Subject: Three small air grippers for our pick-and-place robots

We build small pick-and-place and sprue-picking robots for moulding shops. We need a family of two-finger pneumatic parallel grippers for them, in three sizes, and will take 1,500 of each size a year. Figures in threes run from small to large.

The payloads are 0.03, 0.08 and 0.25 kg. Both jaws move together, 2, 3 and 4 mm each, and each grips with at least 4.2, 10.4 and 37 N at 4 bar over the whole travel. Each finger also bears 5, 10 and 20 N straight down. Fingertips reach at least 15, 18 and 22 mm below the housing. Closing takes 0.05 s, at up to 120 cycles a minute. The closed position repeats within 0.01 mm. We want ten million cycles without regreasing.

Our arms offer one air line per gripper: filtered, unlubricated, 3 to 5 bar. The jaws must open when the air is cut.

With everything that sticks out, jaws open or closed, the grippers stay within 30 x 14 x 60, 35 x 20 x 70 and 45 x 25 x 80 mm (along the travel, across it, height), and 35, 65 and 130 g.

Our brackets have centring recesses of 5, 6 and 10 mm, 2.5 mm deep. Two M3, M3 or M4 screws sit on a diagonal, at 5/3, 9/5.7 and 11/7 mm from the centre. Other brackets hold either broad face by two of the same screws, 12, 16 and 24 mm apart. Air fittings are M3, M3 and M5 to ISO 16030, and our cylinder switches are 4 mm round. Gripping pads screw across each fingertip with two M2, M3 or M3 screws, 5, 6 and 7 mm apart. Our customers change fingers on the arm with a hex key.

We are aiming at an average price of 95 euros over the three sizes, without fittings and switches.

---

Figures in threes run from small to large.

**1. What the loads ask for**

The grip is 4.2 / (0.03 x 9.81) = 14 times the payload's weight in the small size, and 13 and 15 times in the others. The worst case for the drive is a rigid part held off centre at 5 bar: one jaw then takes the whole piston force.

**2. A cylinder above the jaws, turned sideways by levers**

The height limit lets the cylinder stand over the jaws. Its rod pushes down and two bell-crank levers turn that into opposite jaw travel. Two alternatives lose:
- One sideways piston per jaw needs two bores, two seals and a pinion to keep the jaws together.
- A wedge on the rod needs slots that drive both ways. At the small size's ratio of 1.33 and a friction of 0.15, the wedge alone loses a quarter of the force.

Each lever has a round nose in the waist of the rod's head and a fork over a pin in one slide, so the piston drives the jaws both ways. The piston travels 2.7, 4.0 and 6.1 mm.

**3. Bores of 8, 12 and 18 mm**

These bores suit standard seal grooves of 5, 9 and 14 mm. At 4 bar they give 20, 45 and 102 N. With the jaws shut, the spring takes 6.5, 12 and 20 N, and seal drag is estimated at 2, 2.5 and 4 N. The levers turn the rest into 7, 18 and 54 N per jaw at the worse end of travel, before friction. With friction I estimate 4.9, 12 and 38 N.

A 7 mm bore with the same spring leaves 15.4 - 8.5 = 6.9 N, or 4.3 N per jaw with no friction at all. Friction takes that below the 4.2 N asked for.

**4. One air line, so a spring opens the jaws**

The spring stands round the rod, under the piston. The gap between the slides is only 3.5 mm in the small size, too narrow for a useful coil. Open, the spring pushes with 5, 9 and 13 N, which beats the seal drag. Its corrected shear stress (8FDK/πd³) peaks at 750, 785 and 770 MPa with the jaws shut. By handbook fatigue limits music wire endures that, so this grade must be fixed for the springs before release.

**5. A cylinder without an end cap**

The bore is blind and entered from the jaw end. A brass guide pressed into its mouth guides the rod and seats the spring. The chamber below the piston breathes through a second port, so the rod needs no seal. The bore is 0.5 mm wider up past the breather, and a cone then closes the lip, so the seal never scrapes over that hole during assembly.

The large size sweeps 254 mm² x 6.1 mm in 0.05 s. Through the 1 mm passage that is about 40 m/s, far below the 340 m/s or so at which air chokes.

The body is aluminium. A steel one of some 3.6 cm³ would take 28 g of the small size's 35.

**6. Jaws as two flat plates on rollers**

Ball guides would run with less friction, but the price rules them out. Each jaw is a ground plate with two oblong holes, running on rollers 14.4, 16.4 and 22.8 mm apart. The ends of the holes are the stops. The slot's cheeks guide the plates outside and the levers hold them apart.

The rollers share two shafts with the levers. Both slides are the same piece, turned round, and so are both levers.

The small body's cheeks are 1.74 mm thick, short for a press fit, so its shafts slide in and are held by E-rings. The larger sizes use bought dowel pins, pressed 2.6 and 4.4 mm into the rear cheek up to a step.

**7. Fingers between the plates**

With the same 3.2 mm thick finger heads on the outside of the plates, the small gripper would measure 2 x (3.25 + 3.2 + 2) = 16.9 mm over its screws, against the 14 mm allowed. So each finger is a T whose head lies between the plates. Two screws reach it from outside with a hex key. A pin in the head enters a notch in the plate, so a new finger returns to its place.

Each slide has a finger station at both ends. Moving both fingers to the far ends makes a gripper that opens under air.

**8. Processes for 1,500 of each size**

- Body, aluminium 6061-T6: sawn from an extrusion, then milled, bored, tapped and anodised. A simple extrusion die pays at this volume; a casting die does not.
- Slides, steel C45: laser-cut, hardened and ground. They stay flat so that both faces can be ground.
- Fingers, steel C45: milled, hardened and blackened.
- Levers, stainless steel 420: profiled by milling, hardened and ground.
- Piston (aluminium 7075-T6), rod (C45), guide (brass C360), rollers, drive pins and the small shafts (100Cr6): turned. The steel ones are hardened and ground.
- Springs: coiled from spring steel.
- Bought: lip seals, slit magnet rings, E-rings, dowel pins, coiled spring pins and screws.

Our shop grinds no bore under 3 mm. The 2 mm bores are reamed before hardening, and rollers are sorted to their shafts.

**9. Air and switches**

Both ports are on the left side, the supply above and the breather below. The host supplies a 3/2 valve. A 4.2 mm groove on each narrow side takes a switch, which the piston's magnet ring trips.

**10. Assembly and service**

1. Fit the magnet ring and seal to the piston; grease the seal and bore.
2. Insert the piston and spring from below, then press the rod guide in until its ears meet the slot's roof.
3. Press a drive pin into each slide.
4. On the rear slide, stack two rollers, both levers, the rod, two more rollers and the front slide, all greased. The roller flanges hold the levers in line.
5. Push the pack into the slot. The rod passes its guide and is pressed into the piston.
6. Insert the shafts from the front and secure them.
7. Push the pinned fingers up into their notches and screw them on with removable thread-locker.
8. Test leakage, travel and spring return.

Fingers and pads are changed on the arm. The pressed rod means that the cylinder is not a field repair.

**11. Check against the brief**

- Jaw travel: met, 2, 3 and 4 mm.
- Grip: to be tested. The estimates pass, but the large size has only 1 N in hand, on an assumed friction. If it falls short, it needs a wider bore or a softer spring.
- Payload: to be tested with the real pads.
- Downward load on the fingers: to be tested.
- Opening without air: to be tested; estimated at 1.4, 2.7 and 4.3 N per jaw at least. A held part drops when the air fails, as the brief implies. The manual with each gripper therefore warns of this and forbids running the arm without a guard round it that stops a part of up to 0.25 kg let go at full speed, which costs floor space.
- Reach: met, 18.1, 20.7 and 24.9 mm.
- Envelope, without air fittings: met, 26 x 12 x 53.6, 30 x 16.4 x 59.2 and 40.4 x 22 x 68.9 mm. With fittings: to be checked, as they may stand out only 7, 8.5 and 9.8 mm.
- Mass: estimated at 25, 50 and 112 g; to be weighed.
- Closing time and cycle rate: to be tested.
- Repeatability: to be tested along the travel, missed across it. Roller play lets a small fingertip rock 2 x 0.02 x 22.1 / 14.4 = 0.06 mm along the travel; across it I estimate 0.16 to 0.18 mm. Grip force takes up play in one direction only. If the tip still strays too far along the travel, the rollers must be sorted closer. A question to the buyer, which holds up release: must the closed position repeat within 0.01 mm across the travel too? That would take preloaded ball guides, which the price rules out. Their size, their room within the 14, 20 and 25 mm across the travel, and a new price would then have to be worked out.
- Ten million cycles: to be tested, once the levers and drive pins are worked out for fatigue under the off-centre load of section 1. The slides have no dust cover.
- Air fittings: the threads are met. Sealing is to be tested with the chosen fittings, as the flat round the ports is only 5, 4.6 and 7.6 mm across.
- Brackets and pads: met in threads and spacings, with two conditions to be confirmed by the buyer. The centring recess needs a chamfered mouth, to clear the 0.2 mm radius at the boss's root; else the root needs an undercut. On the small size, a bracket on a broad face must clear the shaft ends, which stand 1 mm out, 6 mm below the screws; else the shafts need another fastening. Switching is to be tested with the magnet.
- Price: not costed; quotes must still be set against the 95 euros. The plain plates, repeated pieces, capless cylinder and bought pins serve it.

Weak spots:
- The finger screw holes leave only 0.75 mm of plate beside the notch in the two smaller sizes. This stays open until its strength is worked out.
- The 2 mm bores scatter after hardening, which costs sorting.
- The bare fingers close to 8, 7 and 11 mm apart, so pads must fill the rest.

The model doesn't have the preloaded ball guides.

design.py (build123d, millimetres) builds the pieces and their assembly, and ends with product, the parts list, where each made piece names the folder of its shop programs.

FILE: design.py
"""Miniature single-acting parallel air grippers with bores of 8, 12 and 18 mm: one design, three columns of sizes.

Air above the piston drives its rod down, and a spring under the piston lifts it again. The rod's head turns two bell-crank levers.
The fork of each lever carries the pin of one slide, and the slides run against each other on rollers that share the levers' two shafts.
"""
from functools import cache
from math import acos, atan, cos, degrees, pi, radians, sin, sqrt

from build123d import *


# Heights (_z) count from the body's lower face; x is the jaws' travel, y the thickness.
TABLE = dict(
    # Cylinder and body
    bore=(8, 12, 18),
    travel=(2, 3, 4),  # of each jaw
    width=(20, 23, 30),
    depth=(10, 16.4, 22),
    height=(34, 36.5, 42),
    band_w=(6.4, 9.2, 14),  # sunk label band
    band_sink=(0.2, 0.35, 0.35),
    boss_d=(5, 6, 10),  # centres the gripper in its bracket
    boss_h=(1.5, 2, 2),
    boss_thread=(3, None, None),
    boss_spot=(None, 1, 1),  # centre mark
    bore_end_z=(27.2, 33, 38.5),
    seat_mouth=(0.05, 0.2, 0.2),  # the cheeks lie back from the rod guide's seat by this
    slot_z=(8, 9.6, 13),
    mount_thread=(3, 3, 4),  # ISO metric coarse, on the front, the rear and the top
    mount_pitch=(12, 16, 24),
    mount_z=(10, 13.6, 18),
    mount_depth=(4.2, 5, 7),
    top_hole=((5, -3), (9, -5.7), (11, -7)),  # one of two on a diagonal
    top_depth=(4.5, 5, 6),
    dowel_hole=(None, (7.6, 5.7), (11, 7)),
    dowel_d=(None, 2, 3),
    port_thread=(3, 3, 5),  # M3 and M5 ports for miniature push-in fittings
    port_depth=(4.5, 4.5, 5.4),  # to the tip of a bottoming tap: 3.7, 3.7 and 4.2 of full thread for ISO 16030 studs of 3, 3 and 4
    port_y=(2, -5.4, -6.7),
    port_z=((26, 15.3), (31, 19), (36.2, 23.7)),  # supply, and breather of the spring's chamber
    passage_y=(2, -4.7, -6.2),  # from the ports into the bore
    passage_rise=(0, 0, 1.5),  # of the supply's passage over its port
    groove_y=(2.4, 0, 0),  # of the right sensor groove
    groove_z=(13, 15.7, 14.6),
    # Shafts and rollers
    shaft_d=(2, 2, 3),
    shaft_l=(12, 15, 20),
    shaft_x=(7.2, 8.2, 11.4),
    shaft_z=(4, 4.2, 6),
    shaft_sink=(-1, 0.2, 1),  # of their ends below the front face
    shaft_rings=(True, False, False),  # grooved shafts between E-rings, or else dowel pins in stepped seats
    shaft_seat=(None, 2, 2.99),  # the tight one, in the rear cheek
    shaft_band=(None, "(oversize, +0.010/+0.015)", "m6"),  # of the dowel pins; no reamer under 2 makes a tight seat for m6 in size 12
    shaft_dimple=(None, None, 1.6),
    track=(3.6, 4, 5.8),  # height of the oblong holes
    # Slides
    plate=(1.5, 2, 2.5),
    gap=(3.5, 4.5, 6),  # between the two plates
    slide_l=(24, 27, 36.4),
    slide_top_z=(7.5, 9, 12.3),
    slide_foot_z=(-5.6, -6.4, -8.3),
    station_x=(7, 7.5, 10.4),  # the two finger stations, from the slide's middle
    screw=(2, 3, 4),
    screw_l=(4, 6, 8),
    screw_pitch=(5, 6, 8),
    screw_z=(-3.1, -3.4, -4.4),
    notch_z=(-2, -1.8, -2.4),
    locator_d=(1.2, 1.2, 1.5),
    locator_l=(4, 6, 8),
    # Drive pins and levers
    drive_d=(2.4, 2.5, 3.4),
    drive_spigot=(2, 2, 3),
    drive_out=(0, 0, -0.4),  # drive pin outward of the oblong's middle
    drive_drop=(3.7, 4, 5.3),  # and below it
    hub_d=(5.5, 6, 7.6),
    nose_arm=(5.1, 5.7, 8.7),
    nose_d=(1.8, 2.2, 2.6),
    neck_t=(1, 1.2, 1.4),
    fork_l=(4.4, 4.8, 6.5),  # the flanks run on 0.3 and more past the pin's furthest contact
    fork_tip=(0.8, 0.8, 1.1),
    # Fingers
    finger_w=(4, 5, 5.8),
    finger_t=(4.6, 6, 8),
    tip_z=(-18.1, -20.7, -24.9),
    head_l=(9.5, 11.6, 14.8),
    head_top_z=(-1.2, -1.2, -1.4),
    head_foot_z=(-6.6, -7.3, -9.3),
    step_z=(-7.3, -7.7, -9.8),
    tip_thread=(2, 3, 3),  # ISO metric coarse, for the user's pads
    tip_pitch=(5, 6, 7),
    tip_end=(2.6, 3, 4),
    # Piston
    crown_d=(3.6, 5, 7),
    groove_d=(5, 9, 14),  # with widths of 2.5, 2.5 and 3.2: the JIS B 2401 grooves P5, P9 and P14
    seal_h=(2.1, 2.1, 2.8),
    lip=(0.1, 0.1, 0.12),  # each lip's squeeze
    # Piston rod and its guide
    rod_d=(3, 4, 5),
    rod_seat=(4.5, 5, 6),  # depth in the piston
    collar_d=(5.8, 7.2, 8.6),
    collar_h=(1, 1.2, 1.6),
    waist_d=(2.2, 2.4, 2.4),
    plug_h=(2.2, 3, 2.3),
    plug_press=(0.03, 0.035, 0.045),  # s7 in the body's H7
    # Return spring. Open, it lifts the piston with 5, 9 and 13 N (1, 0.8 and 0.5 bar) against a seal drag of about 2, 2.5 and 4 N;
    # 1.4, 2.7 and 4.3 N are left to open each jaw. Its corrected shear runs 580-750, 580-785 and 515-770 MPa, inside the wire's endurance.
    spring_d=(7.3, 10.4, 15),
    wire=(0.55, 0.75, 1),
    coils=(5.5, 4.5, 3.5),
    spring_free=(17.3, 22, 26.5),
    # Ratings
    grip=(4.2, 10.4, 37),  # N at 4 bar over the whole travel; spring, seal and a friction of 0.15 leave at least 4.9, 12 and 38
    jaw_load=(5, 10, 20),  # N, static
    payload=(0.03, 0.08, 0.25),  # kg
    grams=(25, 50, 112),
    # Where the host holds each gripper: x, y, z of its lower face, and its turn about z
    stand=((-28.4, 6, 18.1, 0), (-1.6, 2.8, 61.2, 0), (34.8, 0, 29.4, 0)),
)

PITCH = {2: 0.4, 3: 0.5, 4: 0.7, 5: 0.8}  # ISO metric coarse
# Fits. The guides are ground, and rollers and levers are sorted to their shafts, slides and body.
# Bores of 2 mm are reamed before hardening and gauged after it, in place of honing
GUIDE_PLAY = 0.01  # of a roller on its shaft and in its track, of the levers between the slides, and of each slide on its cheek
RUN = 0.02  # of a lever on its shaft, its pin and the rod's head, and of the rod in its guide
PIN_OVER = 0.01  # shafts and drive pins over their nominal size
PRESS = 0.02  # interference of the rod in the piston
PIN_SWELL, NOTCH_PLAY = 0.05, 0.1  # a spring pin over its hole's size, and its notch over that size
PIN_SINK = 0.1  # the drive pin lies below the slide's running face
EDGE = 0.3  # broken edges and lead-ins
MOUTH = 0.2  # chamfer of holes
CORNER_R = 0.5  # the extrusion's corners
ROOT_R = 0.2  # at the boss
SENSOR_D, SENSOR_IN, SENSOR_MOUTH = 4.2, 2.5, 0.15  # C-groove in which round 4 mm cylinder switches slide, its middle below the side, its chamfer
SLIT_W, SLIT_DEPTH = 2.5, 4.8
DOWEL_DEPTH, DOWEL_PILOT, REAMING = 3, 0.6, 0.2
RUN_OUT, PORT_RUN_OUT = 3, 1.5  # pitches drilled below a blind thread
PASSAGE_D = 1
RELIEF, LEAD_L = 0.5, 1.2  # the bore is this much wider up past the breather, then a 12 degree cone of this length closes the seal's lip
RING_GROOVE, RING_D, RING_T, RING_GAP = 1.2, 3.2, 0.3, 1  # E-ring DIN 6799 1.2
RING_PLAY = 0.1
FLANGE, FLANGE_T, FLANGE_PLAY = 0.2, 0.5, 0.1  # a roller's flange stands this far over its track, and lies clear in the lever's recess
SCREW_PLAY = 0.2
PASS = 0.3  # between pieces that pass each other
NECK_R = 1.1
LAND, MAGNET_H, MAGNET_SLIT = 0.8, 2, 0.5
SEAL_PLAY, HEEL, LIP_H = 0.4, 0.25, 0.6  # the seal's play along its groove, its heel's clearance, the height of its flare
PISTON_PLAY = 0.3  # the rod's guide lets the piston stray 0.06, so that only the seal touches the bore
CROWN_GAP = 0.1  # under the bore's end, with the slides on their open stops
PILOT_H = 0.6  # spigots that centre the spring
BUSH_WALL, EAR = 1, 1  # of the rod guide
TAPER_L, WAIST_R = 0.8, 0.5  # lead-in of the rod, and the roots of its waist
WORK_BAR, MOST_BAR = 4, 5
CLOSING_TIME = 0.05  # s


class Size:
    """One column of the table, and what follows from it."""

    def __init__(self, column):
        s = self
        vars(s).update({name: row[column] for name, row in TABLE.items()})
        s.shift = s.travel / 2  # of each slide from the middle, with the jaws open
        s.slot_w = s.gap + 2 * (s.plate + GUIDE_PLAY)
        s.top_holes = [s.top_hole, (-s.top_hole[0], -s.top_hole[1])]
        s.passage_z = (s.port_z[0] + s.passage_rise, s.port_z[1])
        s.seat_d, s.relief_z = s.bore + RELIEF, s.passage_z[1] + PASSAGE_D
        s.pin_d, s.shaft_in = s.shaft_d + PIN_OVER, s.shaft_sink + s.shaft_l
        s.slip_d, s.lever_bore = s.pin_d + GUIDE_PLAY, s.pin_d + RUN
        s.roller_d, s.roller_l = s.track - GUIDE_PLAY, s.plate - FLANGE_PLAY / 2
        s.flange_d = s.track + 2 * FLANGE
        s.recess_d, s.recess_h = s.flange_d + 2 * FLANGE_PLAY, FLANGE_T + FLANGE_PLAY
        s.oblong_l = s.roller_d + s.travel  # both ends are stops
        s.oblongs = [(side * s.shaft_x, 0) for side in (-1, 1)]
        s.drive_pin_at, s.drive_l = (-s.shaft_x - s.drive_out, -s.drive_drop), s.gap - PASS
        s.head_t, s.ledge = s.gap - PASS, (s.finger_t - s.gap) / 2
        s.tip_holes_z = [s.tip_z + s.tip_end, s.tip_z + s.tip_end + s.tip_pitch]
        # The lever swings its nose equally above and below the shaft while the drive pin crosses from one end of its travel to the other.
        s.lever_t, s.fork_w = s.gap - GUIDE_PLAY, s.drive_d + RUN
        s.lever_open = degrees(atan((s.shift - s.drive_out) / s.drive_drop))
        s.lever_shut = degrees(atan((s.shift + s.drive_out) / s.drive_drop))
        s.swing = s.lever_open + s.lever_shut
        s.nose_lean = s.swing / 2 - s.lever_open  # from square to the fork
        s.stroke = 2 * s.nose_arm * sin(radians(s.swing / 2))
        s.nose_x, s.nose_z = s.shaft_x - s.nose_arm * cos(radians(s.swing / 2)), s.shaft_z + s.stroke / 2  # with the jaws open
        # Levels on the piston, from its underside
        s.piston_d, s.piston_h = s.bore - PISTON_PLAY, 3 * LAND + MAGNET_H + s.seal_h + SEAL_PLAY
        s.piston_z = s.passage_z[0] - PASSAGE_D / 2 - MOUTH - s.piston_h
        s.piston_l = s.bore_end_z - CROWN_GAP - s.piston_z
        s.magnet_foot, s.seal_foot = LAND, 2 * LAND + MAGNET_H
        # Rod, from the middle of its waist, and rod guide, from the jaw slot's roof
        s.waist_h, s.blade_t = s.nose_d + RUN, s.gap - PASS
        s.rod_l = s.piston_z - PILOT_H + s.rod_seat - s.nose_z
        s.ear_d, s.ear_w, s.ear_h = s.seat_d + 2 * EAR, s.gap + 2 * s.plate - MOUTH, s.slot_z - s.slide_top_z - MOUTH
        s.bush_d, s.bush_h = s.rod_d + 2 * BUSH_WALL, round(s.piston_z - s.stroke - PILOT_H - PASS - s.slot_z, 1)
        s.pilot_d, s.spring_z = s.spring_d - 2 * s.wire - PASS, s.slot_z + s.plug_h
        s.spring_l = s.piston_z - s.spring_z
        s.newtons_a_bar = 0.1 * pi * s.bore**2 / 4

        # Places. The first of each pair belongs to the rear slide, which carries the right finger.
        s.frame = Pos(*s.stand[:3]) * Rot(0, 0, s.stand[3])
        s.halves = [s.frame, s.frame * Rot(0, 0, 180)]
        upright, outside, finger_x = Rot(90, 0, 0), s.gap / 2 + s.plate, s.station_x + s.shift
        s.piston_at, s.rod_at, s.guide_at, s.spring_at = [s.frame * Pos(0, 0, z) for z in (s.piston_z, s.nose_z, s.slot_z, s.spring_z)]
        s.slides = [half * Pos(s.shift, outside, s.shaft_z) * upright for half in s.halves]
        s.drive_pins = [slide * Pos(*s.drive_pin_at, s.plate) for slide in s.slides]
        s.shafts = [s.frame * Pos(side * s.shaft_x, s.shaft_in - (s.shaft_l + s.depth) / 2, s.shaft_z) * upright for side in (-1, 1)]
        s.rings = [half * Pos(side * s.shaft_x, -(s.depth + RING_PLAY) / 2, s.shaft_z) * upright for half in s.halves for side in (-1, 1)]
        s.levers = [half * Pos(-s.shaft_x, s.lever_t / 2, s.shaft_z) * upright * Rot(0, 0, s.lever_open) for half in s.halves]
        s.rollers = [half * Pos(side * s.shaft_x, s.gap / 2 - RUN, s.shaft_z) * upright for half in s.halves for side in (-1, 1)]
        s.fingers = [half * Pos(finger_x, s.gap / 2, s.screw_z) * upright for half in s.halves]
        s.locators = [finger * Pos(0, 0, s.head_t - s.locator_l) for finger in s.fingers]
        s.screws = [finger * Pos(side * s.screw_pitch / 2, 0, -s.plate) * Rot(180, 0, 0) for finger in s.fingers for side in (-1, 1)]


S8, S12, S18 = SIZES = [Size(column) for column in range(3)]
BASE = (Align.CENTER, Align.CENTER, Align.MIN)


def core_d(thread):
    return thread - PITCH[thread]


def core_depth(thread, depth, run_out=RUN_OUT):
    """A blind thread is drilled some pitches deeper."""
    return depth + run_out * PITCH[thread]


def tapped_hole(thread, depth, run_out=RUN_OUT):
    """A chamfered blind thread at the current locations."""
    CounterSinkHole(thread / 2, thread / 2 + MOUTH, depth, counter_sink_angle=90)
    Hole(core_d(thread) / 2, core_depth(thread, depth, run_out))


def turned(outline):
    """The solid that a half section of (radius, height) corners sweeps about z."""
    with BuildPart() as part:
        with BuildSketch(Plane.XZ):
            Polygon(*outline, align=None)
        revolve(axis=Axis.Z)
    return part.part


@cache
def body_section(s):
    """The extrusion: a rounded rectangle with a sunk band on each broad face."""
    with BuildSketch() as section:
        RectangleRounded(s.width, s.depth, CORNER_R)
        with PolarLocations(s.depth / 2 - s.band_sink / 2, 2, start_angle=90):
            Trapezoid(s.band_w + 2 * s.band_sink, s.band_sink, 45, rotation=90, mode=Mode.SUBTRACT)
    return section.sketch


@cache
def make_body(s):
    """Cylinder and housing. Origin: on the bore's axis, in the lower face."""
    with BuildPart() as body:
        extrude(body_section(s), s.height)
        chamfer(body.edges().filter_by(Plane.XY), EDGE)
        # Centring boss
        with Locations((0, 0, s.height)):
            Cylinder(s.boss_d / 2, s.boss_h, align=BASE)
        root, rim = body.edges(Select.LAST).filter_by(GeomType.CIRCLE).sort_by(Axis.Z)
        chamfer(rim, MOUTH)
        fillet(body.edges().filter_by(GeomType.CIRCLE).filter_by(lambda e: abs(e.radius - s.boss_d / 2) < 1e-6).sort_by(Axis.Z)[0], ROOT_R)
        # Blind bore, entered from the jaw end: the rod guide's seat runs on as a relief past the breather, then a cone leads the seal in
        with Locations(Pos(0, 0, s.slot_z) * Rot(180, 0, 0)):
            CounterSinkHole(s.seat_d / 2, s.seat_d / 2 + s.seat_mouth, s.relief_z - s.slot_z, counter_sink_angle=60)
            Hole(s.bore / 2, s.bore_end_z - s.slot_z)
        Cylinder(s.seat_d / 2 + s.seat_mouth, s.slot_z, align=BASE, mode=Mode.SUBTRACT)
        with Locations((0, 0, s.relief_z)):
            Cone(s.seat_d / 2, s.bore / 2, LEAD_L, align=BASE, mode=Mode.SUBTRACT)
        # Jaw slot, with a lead-in on each cheek
        with BuildSketch(Plane.YZ):
            Rectangle(s.slot_w, s.slot_z, align=(Align.CENTER, Align.MIN))
            Trapezoid(s.slot_w + 2 * EDGE, EDGE, 45, align=(Align.CENTER, Align.MIN))
        extrude(amount=s.width / 2, both=True, mode=Mode.SUBTRACT)
        # Shaft seats, in line. The front one is a push fit; so is the rear one between E-rings, else it is tight and ends at a step
        with Locations(Plane.XZ.offset(s.depth / 2).location * Pos(0, s.shaft_z)), GridLocations(2 * s.shaft_x, 0, 2, 1):
            CounterSinkHole(s.slip_d / 2, s.slip_d / 2 + MOUTH, s.depth if s.shaft_rings else s.depth / 2, counter_sink_angle=90)
            if not s.shaft_rings:
                Hole(s.shaft_seat / 2, s.shaft_in - REAMING / 2)
                Hole((s.shaft_d - REAMING) / 2, s.depth)
        # Front and rear: mounting threads on a common through hole
        for turn in (Rot(0, 0, 0), Rot(0, 0, 180)):
            face = turn * Plane.XZ.offset(s.depth / 2).location
            with Locations(face * Pos(0, s.mount_z)), GridLocations(s.mount_pitch, 0, 2, 1):
                tapped_hole(s.mount_thread, s.mount_depth)
                Hole(core_d(s.mount_thread) / 2, s.depth / 2)
            # Sensor groove: a hole from the top, opened by a slit from the side
            with Locations(turn * Pos(s.width / 2 - SENSOR_IN, s.groove_y, s.height)):
                CounterSinkHole(SENSOR_D / 2, SENSOR_D / 2 + SENSOR_MOUTH, s.height - s.groove_z - SLIT_W / 2, counter_sink_angle=90)
            with BuildSketch(Plane(turn * Plane.YZ.offset(s.width / 2).location)):
                with Locations((s.groove_y, s.height)):
                    SlotOverall(2 * (s.height - s.groove_z), SLIT_W, rotation=90)
            extrude(amount=-SLIT_DEPTH, mode=Mode.SUBTRACT)
        # Top: mounting threads, and a dowel hole or a thread in the boss
        with Locations((0, 0, s.height)):
            with Locations(*s.top_holes):
                tapped_hole(s.mount_thread, s.top_depth)
            if s.dowel_hole:
                with Locations(s.dowel_hole):
                    CounterSinkHole(s.dowel_d / 2, s.dowel_d / 2 + MOUTH, DOWEL_DEPTH, counter_sink_angle=90)
                    Hole((s.dowel_d - REAMING) / 2, DOWEL_DEPTH + DOWEL_PILOT)
            if s.boss_thread:
                with Locations((0, 0, s.boss_h)):
                    tapped_hole(s.boss_thread, s.top_depth)
        if s.boss_spot:
            with Locations(Pos(0, 0, s.height + s.boss_h) * Rot(180, 0, 0)):
                Cone(s.boss_spot / 2, 0, s.boss_spot / 2 / sqrt(3), align=BASE, mode=Mode.SUBTRACT)
        # Left side: the supply port above the piston, and the breather below it
        for z, passage_z in zip(s.port_z, s.passage_z):
            with Locations(Pos(-s.width / 2, s.port_y, z) * Rot(0, -90, 0)):
                tapped_hole(s.port_thread, s.port_depth, PORT_RUN_OUT)
            with Locations(Pos(-s.width / 2, s.passage_y, passage_z) * Rot(0, -90, 0)):
                Hole(PASSAGE_D / 2, s.width / 2)
    return body.part


@cache
def slide_outline(s):
    """The plate, with a locating notch at each finger station."""
    with BuildSketch() as outline:
        with Locations((0, (s.slide_top_z + s.slide_foot_z) / 2 - s.shaft_z)):
            Rectangle(s.slide_l, s.slide_top_z - s.slide_foot_z)
        chamfer(outline.vertices(), EDGE)
        with Locations((0, s.slide_foot_z - s.shaft_z)), GridLocations(2 * s.station_x, 0, 2, 1):
            SlotOverall(2 * (s.notch_z - s.slide_foot_z), s.locator_d + NOTCH_PLAY, rotation=90, mode=Mode.SUBTRACT)
    return outline.sketch


@cache
def make_slide(s):
    """A flat plate. Origin: between the oblong holes, in the outer face; z points to the other slide."""
    with BuildPart() as slide:
        extrude(slide_outline(s), s.plate)
        with BuildSketch():
            with Locations(*s.oblongs):
                SlotOverall(s.oblong_l, s.track)
            with Locations((0, s.screw_z - s.shaft_z)), GridLocations(2 * s.station_x, 0, 2, 1), GridLocations(s.screw_pitch, 0, 2, 1):
                Circle((s.screw + SCREW_PLAY) / 2)
        extrude(amount=s.plate, mode=Mode.SUBTRACT)
        with Locations((*s.drive_pin_at, s.plate)):
            Hole(s.drive_spigot / 2)
    return slide.part


@cache
def finger_outline(s):
    """A T: the head that is screwed to the slide, and the bar that grips."""
    with BuildSketch() as outline:
        with Locations((0, s.head_top_z - s.screw_z)):
            Rectangle(s.head_l, s.head_top_z - s.head_foot_z, align=(Align.CENTER, Align.MAX))
            Rectangle(s.finger_w, s.head_top_z - s.tip_z, align=(Align.CENTER, Align.MAX))
        rows = outline.vertices().group_by(Axis.Y)
        chamfer(rows[0] + rows[-1], EDGE)
    return outline.sketch


@cache
def make_finger(s):
    """Origin: on the locating pin, in the face that lies on the slide; z points to the other slide."""
    with BuildPart() as finger:
        with BuildSketch(Plane.XY.offset(-s.ledge)):
            add(finger_outline(s))
        extrude(amount=s.finger_t)
        # One rebate seats on the slide's face and lower edge; the other clears the second slide
        with Locations((0, s.slide_foot_z - s.screw_z, 0)):
            Box(s.head_l, s.head_l, s.ledge, align=(Align.CENTER, Align.MIN, Align.MAX), mode=Mode.SUBTRACT)
        with Locations((0, s.step_z - s.screw_z, s.head_t)):
            Box(s.head_l, s.head_l, s.finger_t, align=(Align.CENTER, Align.MIN, Align.MIN), mode=Mode.SUBTRACT)
        with Locations((0, 0, s.head_t)):
            Hole(s.locator_d / 2)
            with GridLocations(s.screw_pitch, 0, 2, 1):
                CounterSinkHole(s.screw / 2, s.screw / 2 + MOUTH, counter_sink_angle=90)
        for side in (-1, 1):
            with Locations(*[Pos(side * s.finger_w / 2, z - s.screw_z, s.gap / 2) * Rot(0, side * 90, 0) for z in s.tip_holes_z]):
                CounterSinkHole(s.tip_thread / 2, s.tip_thread / 2 + MOUTH / 2, s.finger_w / 2, counter_sink_angle=90)
    return finger.part


def hub_tangent(s, point, side):
    """Where a line from that point touches the lever's hub."""
    return (point.normalized() * s.hub_d / 2).rotate(Axis.Z, side * degrees(acos(s.hub_d / 2 / point.length)))


@cache
def lever_outline(s):
    """A round nose on a neck for the rod's head and a fork for the drive pin, about the hub."""
    across = s.neck_t / 2 + NECK_R
    neck = s.nose_arm - sqrt((s.nose_d / 2 + NECK_R) ** 2 - across**2)
    nose, over, under = [Vector(x, y).rotate(Axis.Z, s.nose_lean) for x, y in ((s.nose_arm, 0), (neck, across), (neck, -across))]
    outer, inner = [Vector(side * (s.fork_w / 2 + s.fork_tip), -s.fork_l) for side in (-1, 1)]
    with BuildSketch() as outline:
        Polygon(nose, over, hub_tangent(s, over, 1), hub_tangent(s, outer, -1), outer, inner, under, align=None)
        Circle(s.hub_d / 2)
        with Locations(over, under):
            Circle(NECK_R, mode=Mode.SUBTRACT)
        with Locations(nose):
            Circle(s.nose_d / 2)
        with Locations((0, -s.fork_l)):
            SlotCenterToCenter(2 * (s.fork_l - s.drive_drop) + FLANGE_PLAY, s.fork_w, rotation=90, mode=Mode.SUBTRACT)
        fillet(outline.vertices().group_by(Axis.Y)[0], MOUTH)
    return outline.sketch


@cache
def make_lever(s):
    """Origin: on the pivot, with the fork to -y. A recess in each face takes a roller's flange. The bell crank is"""
    with BuildPart() as lever:
        extrude(lever_outline(s), s.lever_t)
        for face in (Pos(0, 0, s.lever_t), Rot(180, 0, 0)):
            with Locations(face):
                Hole(s.recess_d / 2, s.recess_h)
            with Locations(face * Pos(0, 0, -s.recess_h)):
                CounterSinkHole(s.lever_bore / 2, s.lever_bore / 2 + MOUTH, s.lever_t, counter_sink_angle=90)
    return lever.part


def piston_outline(s):
    """Half section: the spring's spigot, magnet groove, seal groove and crown."""
    r, floor, pilot, crown = s.piston_d / 2, s.groove_d / 2, s.pilot_d / 2, s.crown_d / 2
    grooves = [(s.magnet_foot, s.magnet_foot + MAGNET_H), (s.seal_foot, s.piston_h - LAND)]
    return [(0, -PILOT_H), (pilot - MOUTH, -PILOT_H), (pilot, MOUTH - PILOT_H), (pilot, 0), (r, 0),
            *[corner for foot, top in grooves for corner in ((r, foot), (floor, foot), (floor, top), (r, top))],
            (r, s.piston_h - EDGE), (r - EDGE, s.piston_h), (crown, s.piston_h), (crown, s.piston_l), (0, s.piston_l)]


@cache
def make_piston(s):
    """Origin: on the axis, in the spring's seat. The rod is pressed home on the floor of its blind hole. The piston is"""
    with BuildPart() as piston:
        add(turned(piston_outline(s)))
        with Locations(Pos(0, 0, -PILOT_H) * Rot(180, 0, 0)):
            CounterSinkHole((s.rod_d - PRESS) / 2, s.rod_d / 2 + EDGE, s.rod_seat - TAPER_L / 2, counter_sink_angle=90)
            Hole((s.rod_d - REAMING) / 2, s.rod_seat)
    return piston.part


@cache
def make_rod(s):
    """Origin: on the axis, in the waist that takes both levers' noses. The piston rod is"""
    r, collar, waist, inner = s.rod_d / 2, s.collar_d / 2, s.waist_d / 2, s.waist_h / 2
    outer = inner + s.collar_h
    with BuildPart() as rod:
        add(turned([(0, -outer), (collar, -outer), (collar, -inner), (waist, -inner), (waist, inner), (collar, inner), (collar, outer),
                    (r, outer), (r, s.rod_l - TAPER_L), (r - MOUTH, s.rod_l), (0, s.rod_l)]))
        fillet(rod.edges().filter_by(GeomType.CIRCLE).filter_by(lambda e: abs(e.radius - waist) < 1e-6), WAIST_R)
        # Two flats lie between the slides, which keep the rod from turning
        with GridLocations(0, s.blade_t + s.collar_d, 1, 2):
            Box(s.collar_d, s.collar_d, 2 * outer, mode=Mode.SUBTRACT)
    return rod.part


@cache
def make_guide(s):
    """Closes the bore, seats the spring and guides the rod. Origin: on the axis, in the ears' face that stops on the jaw slot's roof"""
    ear, plug, pilot, bush = s.ear_d / 2, (s.seat_d + s.plug_press) / 2, s.pilot_d / 2, s.bush_d / 2
    with BuildPart() as guide:
        add(turned([(0, -s.ear_h), (ear, -s.ear_h), (ear, 0), (plug, 0), (plug, s.plug_h - 2 * MOUTH), (plug - MOUTH, s.plug_h), (pilot, s.plug_h),
                    (pilot, s.plug_h + PILOT_H - MOUTH), (pilot - MOUTH, s.plug_h + PILOT_H), (bush, s.plug_h + PILOT_H),
                    (bush, s.bush_h - EDGE), (bush - EDGE, s.bush_h), (0, s.bush_h)]))
        # Two flats leave the ears, which pass between the cheeks
        with GridLocations(0, s.ear_w + s.ear_d, 1, 2):
            Box(s.ear_d, s.ear_d, s.ear_h, align=(Align.CENTER, Align.CENTER, Align.MAX), mode=Mode.SUBTRACT)
        with Locations(Pos(0, 0, -s.ear_h) * Rot(180, 0, 0)):
            CounterSinkHole((s.rod_d + RUN) / 2, s.rod_d / 2 + EDGE, counter_sink_angle=90)
    return guide.part


@cache
def make_roller(s):
    """Turns on a shaft, in an oblong hole of the slide. Its flange is captive behind the slide, and keeps the lever in line until the shaft is in.
    Origin: on the axis, in the flange's shoulder"""
    with BuildPart() as roller:
        Cylinder(s.roller_d / 2, s.roller_l, align=(Align.CENTER, Align.CENTER, Align.MAX))
        Cylinder(s.flange_d / 2, FLANGE_T, align=BASE)
        rims = roller.edges().filter_by(GeomType.CIRCLE).sort_by(Axis.Z)
        chamfer([rims[0], rims[-1]], MOUTH / 2)
        for end in (Pos(0, 0, FLANGE_T), Pos(0, 0, -s.roller_l) * Rot(180, 0, 0)):
            with Locations(end):
                CounterSinkHole(s.slip_d / 2, s.slip_d / 2 + MOUTH, counter_sink_angle=90)
    return roller.part


@cache
def make_shaft(s):
    """Grooved for two E-rings in size 8, else a hardened dowel pin as sold. Origin: its middle."""
    with BuildPart() as shaft:
        Cylinder(s.pin_d / 2, s.shaft_l)
        chamfer(shaft.edges().filter_by(GeomType.CIRCLE), MOUTH)
        for end in (Plane.XY, -Plane.XY):
            if s.shaft_rings:
                with BuildSketch(end.offset(s.depth / 2)):
                    Circle(s.pin_d)
                    Circle(RING_GROOVE / 2, mode=Mode.SUBTRACT)
                extrude(amount=RING_T + RING_PLAY, mode=Mode.SUBTRACT)
            if s.shaft_dimple:
                with Locations(end.offset(-s.shaft_l / 2)):
                    Cone(s.shaft_dimple / 2, 0, s.shaft_dimple / 4, align=BASE, mode=Mode.SUBTRACT)
    return shaft.part


@cache
def make_ring():
    """An E-ring as sold, open toward -y."""
    with BuildPart() as ring:
        with BuildSketch():
            Circle(RING_D / 2)
            Circle(RING_GROOVE / 2, mode=Mode.SUBTRACT)
            Polygon((RING_GAP / 2, 0), (-RING_GAP / 2, 0), (-RING_GAP / 2, -RING_GAP / 2), (-RING_GAP, -RING_D / 2), (RING_GAP, -RING_D / 2),
                    (RING_GAP / 2, -RING_GAP / 2), align=None, mode=Mode.SUBTRACT)
            with PolarLocations(RING_GROOVE / 2, 2, start_angle=30, angular_range=240):
                Circle(RING_GROOVE / 3, mode=Mode.SUBTRACT)
        extrude(amount=RING_T)
    return ring.part


@cache
def make_spring(s):
    """The return spring as fitted, with the jaws open"""
    with BuildPart() as spring:
        Cylinder(s.spring_d / 2, s.spring_l, align=BASE)
        Hole(s.spring_d / 2 - s.wire)
    return spring.part


@cache
def make_seal(s):
    """A Y-section packing as sold. Its heel runs clear; two thin lips face the air, and press on the bore and the groove's floor"""
    middle, half, h = (s.bore + s.groove_d) / 4, (s.bore - s.groove_d) / 4, s.seal_h
    side = [(half - HEEL, 0), (half - HEEL, h - LIP_H), (half + s.lip, h - s.lip), (half - HEEL + s.lip, h)]
    return turned([*[(middle + r, z) for r, z in side], (middle, h / 2), *[(middle - r, z) for r, z in reversed(side)]])


@cache
def make_magnet(s):
    """A slit ring of rubber-bonded ferrite for the cylinder switches, which opens to pass the piston's head"""
    with BuildPart() as magnet:
        Cylinder(s.bore / 2 - EDGE, MAGNET_H, align=BASE)
        Hole(s.groove_d / 2)
        Box(s.bore, MAGNET_SLIT, MAGNET_H, align=(Align.MIN, Align.CENTER, Align.MIN), mode=Mode.SUBTRACT)
    return magnet.part


@cache
def make_drive_pin(s):
    """Its spigot is pressed into the slide up to the shoulder, which is the origin"""
    with BuildPart() as pin:
        Cylinder(s.drive_d / 2, s.drive_l, align=BASE)
        Cylinder((s.drive_spigot + PIN_OVER) / 2, s.plate - PIN_SINK, align=(Align.CENTER, Align.CENTER, Align.MAX))
        rims = pin.edges().filter_by(GeomType.CIRCLE).sort_by(Axis.Z)
        chamfer([rims[0], rims[-1]], MOUTH)
    return pin.part


@cache
def make_locator(s):
    with BuildPart() as pin:
        Cylinder((s.locator_d + PIN_SWELL) / 2, s.locator_l, align=BASE)
        chamfer(pin.edges().filter_by(GeomType.CIRCLE), MOUTH / 2)
        Hole(s.locator_d / 4)
    return pin.part


SCREWS = {2: ("ISO4762", 3.8, 2, 1.5), 3: ("ISO7380", 5.7, 1.65, 2), 4: ("ISO7380", 7.6, 2.2, 2.5)}  # standard, head d, head h, key


@cache
def make_screw(s):
    """A cap screw in size 8, else a button head. Origin: under the head."""
    standard, head_d, head_h, key = SCREWS[s.screw]
    with BuildPart() as screw:
        if standard == "ISO4762":
            Cylinder(head_d / 2, head_h, align=BASE)
            fillet(screw.edges().sort_by(Axis.Z)[-1], MOUTH)
        else:
            with BuildSketch(Plane.XZ):
                with BuildLine():
                    Polyline((0.62 * key, head_h), (0, head_h), (0, 0), (head_d / 2, 0), (head_d / 2, 0.15 * head_h))
                    RadiusArc((head_d / 2, 0.15 * head_h), (0.62 * key, head_h), -0.55 * head_d)
                make_face()
            revolve(axis=Axis.Z)
        with BuildSketch(Plane.XY.offset(head_h)):
            RegularPolygon(key / 2, 6, major_radius=False, rotation=30)
        extrude(amount=-0.6 * head_h, mode=Mode.SUBTRACT)
        Cylinder(s.screw / 2, s.screw_l, align=(Align.CENTER, Align.CENTER, Align.MAX))
        chamfer(screw.edges().sort_by(Axis.Z)[0], 0.12 * s.screw)
    return screw.part


def spot(s, x, y, z):
    """A point of one gripper, in the product's frame."""
    return list((s.frame * Pos(x, y, z)).position)


def way(s, x, y, z):
    """A direction of one gripper, in the product's frame."""
    return list((Rot(0, 0, s.stand[3]) * Pos(x, y, z)).position)


def grip_point(s):
    """On the right finger's gripping face, between its pad threads."""
    return spot(s, s.station_x + s.shift - s.finger_w / 2, 0, sum(s.tip_holes_z) / 2)


def copy(s, piece, number=1):
    return f"{piece} {s.bore}-{number}"


def copies(s, piece, *numbers):
    return [copy(s, piece, number) for number in numbers]


# Slide, side of its finger, jaw, and the lever on the far shaft that drives it
HALVES = [(1, 1, "right jaw", "left lever"), (2, -1, "left jaw", "right lever")]


def pieces(s):
    n = s.bore
    made = {
        "Body": ("aluminium 6061-T6", "#c4c2be anodised aluminium"),
        "Slide": ("steel C45", "#57504b blackened steel"),
        "Finger": ("steel C45", "#57504b blackened steel"),
        "Piston": ("aluminium 7075-T6", "anodised aluminium"),
        "Piston rod": ("steel C45", "steel"),
        "Rod guide": ("brass C360", "brass"),
        "Lever": ("stainless steel 420", "stainless steel"),
        "Roller": ("bearing steel 100Cr6", "steel"),
        "Shaft": ("bearing steel 100Cr6", "steel"),
        "Drive pin": ("bearing steel 100Cr6", "#57504b blackened steel"),
        "Spring": ("spring steel", "steel"),
    }
    ring = {"bought": f"E-ring DIN 6799 {RING_GROOVE}", "material": "stainless spring steel 301", "finish": "stainless steel", "flexible": True}
    dowel = {"bought": f"hardened dowel pin {s.shaft_d} {s.shaft_band} x {s.shaft_l}, form of ISO 8734", "material": "bearing steel 100Cr6", "finish": "#6b6865 blackened steel"}
    return {
        **{f"{name} {n}": {"folder": f"{name} {n}".lower().replace(" ", "_"), "material": material, "finish": finish} for name, (material, finish) in made.items()},
        **({f"Shaft ring {n}": ring} if s.shaft_rings else {f"Shaft {n}": dowel}),
        f"Piston seal {n}": {"bought": f"miniature pneumatic Y lip seal {n} x {s.groove_d} x {s.seal_h}", "material": "rubber NBR", "finish": "black rubber"},
        f"Magnet ring {n}": {"bought": f"slit rubber-bonded magnet ring for a bore of {n} mm", "material": "rubber NBR", "finish": "dark brown rubber"},  # filled with ferrite
        f"Finger pin {n}": {"bought": f"coiled spring pin ISO 8750 {s.locator_d} x {s.locator_l}", "material": "spring steel", "finish": "blackened steel"},
        f"Finger screw {n}": {"bought": f"{SCREWS[s.screw][0]} M{s.screw}x{s.screw_l}", "finish": "stainless steel"},
    }


def bodies(s):
    moving = {f"piston {s.bore}": [copy(s, piece) for piece in ("Piston", "Piston rod", "Piston seal", "Magnet ring")]}
    moving.update({f"roller {s.bore}-{number}": [copy(s, "Roller", number)] for number in range(1, len(s.rollers) + 1)})
    for k, _, jaw, lever in HALVES:
        moving[f"{lever} {s.bore}"] = [copy(s, "Lever", k)]
        moving[f"{jaw} {s.bore}"] = [*[copy(s, piece, k) for piece in ("Slide", "Drive pin", "Finger", "Finger pin")], *copies(s, "Finger screw", 2 * k - 1, 2 * k)]
    return moving


def joins(s):
    pressed = [("Piston rod", 1, "Piston", 1), ("Rod guide", 1, "Body", 1)]
    for k in (1, 2):
        pressed += [("Drive pin", k, "Slide", k), ("Finger pin", k, "Finger", k)] + [("Shaft", k, "Body", 1)] * (not s.shaft_rings)
    return [[copy(s, pin, k), copy(s, seat, number), "press"] for pin, k, seat, number in pressed]


def joints(s):
    def joint(name, kind, at, axis, end):
        return {"name": f"{name} {s.bore}", "type": kind, "on": "frame", "moves": f"{name} {s.bore}", "at": spot(s, *at), "axis": way(s, *axis), "range": [0, end]}

    return [joint("piston", "slide", (0, 0, s.slot_z + s.bush_h / 2), (0, 0, -1), s.stroke),
            *[joint(lever, "hinge", (-side * s.shaft_x, 0, s.shaft_z), (0, side, 0), s.swing) for _, side, _, lever in HALVES],
            *[joint(jaw, "slide", (0, side * (s.gap + s.plate) / 2, s.shaft_z), (-side, 0, 0), s.travel) for _, side, jaw, _ in HALVES],
            *[{"name": f"roller {s.bore}-{number}", "type": "hinge", "on": "frame", "moves": f"roller {s.bore}-{number}",
               "at": list((place * Pos(0, 0, -s.roller_l / 2)).position), "axis": way(s, 0, 1, 0)} for number, place in enumerate(s.rollers, 1)]]


def loops(s):
    """Each lever's nose runs in the waist of the rod, and its slide's drive pin in its fork."""
    entries = []
    for (_, side, jaw, lever), place in zip(HALVES, s.levers):
        fork = list((place * Pos(0, -1, 0)).position - place.position)
        pin = spot(s, side * (s.drive_pin_at[0] + s.shift), 0, s.shaft_z - s.drive_drop)
        for slot, runner, at, along in (("piston", lever, spot(s, -side * s.nose_x, 0, s.nose_z), way(s, 1, 0, 0)), (lever, jaw, pin, fork)):
            entries.append({"between": [f"{slot} {s.bore}", f"{runner} {s.bore}"], "type": "slot", "at": at, "axis": way(s, 0, 1, 0), "along": along})
    return entries


def order(s):
    """Bore, seal and rod are greased with lithium-soap NLGI 2 grease as they go in, and so are slides, tracks, shafts, forks and noses."""
    def put(items, *direction, travel=s.height):
        return {"put": items, "from": way(s, *direction), "travel": travel}

    def lay(items):
        return put(items, 0, -1, 0, travel=s.depth)

    piston, pack = f"piston set {s.bore}", f"slide pack {s.bore}"
    rear, front = pinned = [f"{jaw} slide {s.bore}" for _, _, jaw, _ in HALVES]
    steps = [
        put([copy(s, "Body")], 0, -1, 0),
        {"group": piston, "steps": [{"put": [copy(s, "Piston")]}, put([copy(s, "Magnet ring")], 0, 0, 1), put([copy(s, "Piston seal")], 0, 0, 1)]},
        *[put([item], 0, 0, -1) for item in (f"@{piston}", copy(s, "Spring"), copy(s, "Rod guide"))],
        *[{"group": name, "steps": [{"put": [copy(s, "Slide", k)]}, put([copy(s, "Drive pin", k)], 0, -side, 0, travel=s.depth)]}
          for name, (k, side, *_) in zip(pinned, HALVES)],
        # The pack is stacked on the rear slide, each piece located by the one under it, and holds no spring.
        {"group": pack, "steps": [{"put": [f"@{rear}"]}, lay(copies(s, "Roller", 1, 2)), lay(copies(s, "Lever", 1, 2)), lay([copy(s, "Piston rod")]),
                                  lay(copies(s, "Roller", 3, 4)), lay([f"@{front}"])]},
        # With the slides on their open stops the rollers stand at the shafts' pitch. The rod runs through its guide and is pressed into the piston.
        put([f"@{pack}"], 0, 0, -1, travel=s.height + s.boss_h),
        put(copies(s, "Shaft", 1, 2), 0, -1, 0, travel=s.depth + s.shaft_d),
    ]
    if s.shaft_rings:
        steps.append(put(copies(s, "Shaft ring", 1, 2, 3, 4), 0, 0, 1, travel=RING_D))
    # The finger screws go in with removable thread-locker, which is not listed as a join
    for k, side, jaw, _ in HALVES:
        finger = f"{jaw} finger {s.bore}"
        steps += [{"group": finger, "steps": [{"put": [copy(s, "Finger", k)]}, put([copy(s, "Finger pin", k)], 0, side, 0, travel=s.depth)]},
                  put([f"@{finger}"], 0, 0, -1, travel=s.depth),
                  put(copies(s, "Finger screw", 2 * k - 1, 2 * k), 0, side, 0, travel=s.depth)]
    return steps


def of_all(entries):
    return [entry for s in SIZES for entry in entries(s)]


if __name__ == "__main__":
    assembly = Compound(children=[
        S8.frame * make_body(S8),  # Body 8-1
        S8.piston_at * make_piston(S8),  # Piston 8-1
        S8.piston_at * Pos(0, 0, S8.seal_foot) * make_seal(S8),  # Piston seal 8-1
        S8.piston_at * Pos(0, 0, S8.magnet_foot) * make_magnet(S8),  # Magnet ring 8-1
        S8.rod_at * make_rod(S8),  # Piston rod 8-1
        S8.guide_at * make_guide(S8),  # Rod guide 8-1
        S8.spring_at * make_spring(S8),  # Spring 8-1
        *[place * make_slide(S8) for place in S8.slides],  # Slide 8
        *[place * make_drive_pin(S8) for place in S8.drive_pins],  # Drive pin 8
        *[place * make_lever(S8) for place in S8.levers],  # Lever 8
        *[place * make_roller(S8) for place in S8.rollers],  # Roller 8
        *[place * make_shaft(S8) for place in S8.shafts],  # Shaft 8
        *[place * make_ring() for place in S8.rings],  # Shaft ring 8
        *[place * make_finger(S8) for place in S8.fingers],  # Finger 8
        *[place * make_locator(S8) for place in S8.locators],  # Finger pin 8
        *[place * make_screw(S8) for place in S8.screws],  # Finger screw 8
        S12.frame * make_body(S12),  # Body 12-1
        S12.piston_at * make_piston(S12),  # Piston 12-1
        S12.piston_at * Pos(0, 0, S12.seal_foot) * make_seal(S12),  # Piston seal 12-1
        S12.piston_at * Pos(0, 0, S12.magnet_foot) * make_magnet(S12),  # Magnet ring 12-1
        S12.rod_at * make_rod(S12),  # Piston rod 12-1
        S12.guide_at * make_guide(S12),  # Rod guide 12-1
        S12.spring_at * make_spring(S12),  # Spring 12-1
        *[place * make_slide(S12) for place in S12.slides],  # Slide 12
        *[place * make_drive_pin(S12) for place in S12.drive_pins],  # Drive pin 12
        *[place * make_lever(S12) for place in S12.levers],  # Lever 12
        *[place * make_roller(S12) for place in S12.rollers],  # Roller 12
        *[place * make_shaft(S12) for place in S12.shafts],  # Shaft 12
        *[place * make_finger(S12) for place in S12.fingers],  # Finger 12
        *[place * make_locator(S12) for place in S12.locators],  # Finger pin 12
        *[place * make_screw(S12) for place in S12.screws],  # Finger screw 12
        S18.frame * make_body(S18),  # Body 18-1
        S18.piston_at * make_piston(S18),  # Piston 18-1
        S18.piston_at * Pos(0, 0, S18.seal_foot) * make_seal(S18),  # Piston seal 18-1
        S18.piston_at * Pos(0, 0, S18.magnet_foot) * make_magnet(S18),  # Magnet ring 18-1
        S18.rod_at * make_rod(S18),  # Piston rod 18-1
        S18.guide_at * make_guide(S18),  # Rod guide 18-1
        S18.spring_at * make_spring(S18),  # Spring 18-1
        *[place * make_slide(S18) for place in S18.slides],  # Slide 18
        *[place * make_drive_pin(S18) for place in S18.drive_pins],  # Drive pin 18
        *[place * make_lever(S18) for place in S18.levers],  # Lever 18
        *[place * make_roller(S18) for place in S18.rollers],  # Roller 18
        *[place * make_shaft(S18) for place in S18.shafts],  # Shaft 18
        *[place * make_finger(S18) for place in S18.fingers],  # Finger 18
        *[place * make_locator(S18) for place in S18.locators],  # Finger pin 18
        *[place * make_screw(S18) for place in S18.screws],  # Finger screw 18
    ])

    product = {
        "name": "Pneumatic parallel grippers, sizes 8, 12 and 18",
        "yearly": 1500,  # of each size
        "pieces": {name: piece for s in SIZES for name, piece in pieces(s).items()},
        "bodies": {"frame": [copy(s, "Body") for s in SIZES], **{name: body for s in SIZES for name, body in bodies(s).items()}},
        "joins": of_all(joins),
        # The rod guide's plug is drawn at the middle of s7, and is held to that band
        "tolerances": {f"Rod guide {s.bore}": {"features": [{"at": [(s.seat_d + s.plug_press) / 2, 0, s.plug_h / 2], "size": "js7"}]} for s in SIZES},
        "joints": of_all(joints),
        "loops": of_all(loops),
        # Both rollers of a slide meet the ends of their tracks, under the spring when open and under air when shut; one of them is named
        "stops": of_all(lambda s: [{"joint": f"{jaw} {s.bore}", "at": end, "between": [copy(s, "Slide", k), copy(s, "Roller", 2 * k)]}
                                   for k, _, jaw, _ in HALVES for end in (0, s.travel)]),
        "springs": [{"copy": copy(s, "Spring"), "from": ["frame", spot(s, 0, 0, s.spring_z)], "to": [f"piston {s.bore}", spot(s, 0, 0, s.piston_z)]} for s in SIZES],
        # Supply: filtered air at 3 to 5 bar from a 3/2 valve of the host into each upper port; the grease lasts for life. There are no electrics.
        "drives": [{"joint": f"piston {s.bore}", "by": [copy(s, "Body"), copy(s, "Piston")], "rated": round(WORK_BAR * s.newtons_a_bar),
                    "peak": round(MOST_BAR * s.newtons_a_bar), "speed": round(s.stroke / CLOSING_TIME)} for s in SIZES],
        "tools": [{"on": copy(s, "Finger"), "at": grip_point(s), "payload_kg": s.payload} for s in SIZES],
        "order": of_all(order),
        "show": [*[{"move": {f"piston {s.bore}": s.stroke}, "seconds": 0.8} for s in SIZES],
                 *[{"move": {f"piston {s.bore}": share * s.stroke for s in SIZES}, "seconds": 1.2} for share in (0, 1, 0)]],
        "stands": False,
        # The three are separate tools, each bolted to its host by its own threads; they are listed as one product
        "mounted": [copy(s, "Body") for s in SIZES],
        "part_of": "pick-and-place robot",
        "spec": {
            "grams": sum(s.grams for s in SIZES),
            # The air ends in the room above the piston and leaves by the same port; the spring's chamber breathes through the lower one.
            "flows": [{"of": "air", "bar": MOST_BAR, "bore": PASSAGE_D, "in": spot(s, 1 - s.width / 2, s.port_y, s.port_z[0]),
                       "out": spot(s, (s.crown_d + s.bore) / 4, 0, s.passage_z[0])} for s in SIZES],
            "work": of_all(lambda s: [{"drive": f"piston {s.bore}", "by": "fluid", "out": f"{jaw} {s.bore}", "travel": s.travel, "newtons": s.grip,
                                       "rated": round(WORK_BAR * s.newtons_a_bar)} for _, _, jaw, _ in HALVES]),
            "loads": of_all(lambda s: [{"in": copy(s, "Body"), "bar": MOST_BAR},
                                       {"on": copy(s, "Finger"), "newtons": s.grip, "way": [1, 0, 0], "at": grip_point(s)},
                                       {"on": copy(s, "Finger"), "newtons": s.jaw_load, "way": [0, 0, -1], "at": grip_point(s)}]),
            "mates": of_all(lambda s: [[copy(s, "Body"), f"M{thread}"] for thread in sorted({s.port_thread, s.mount_thread})]),
        },
    }
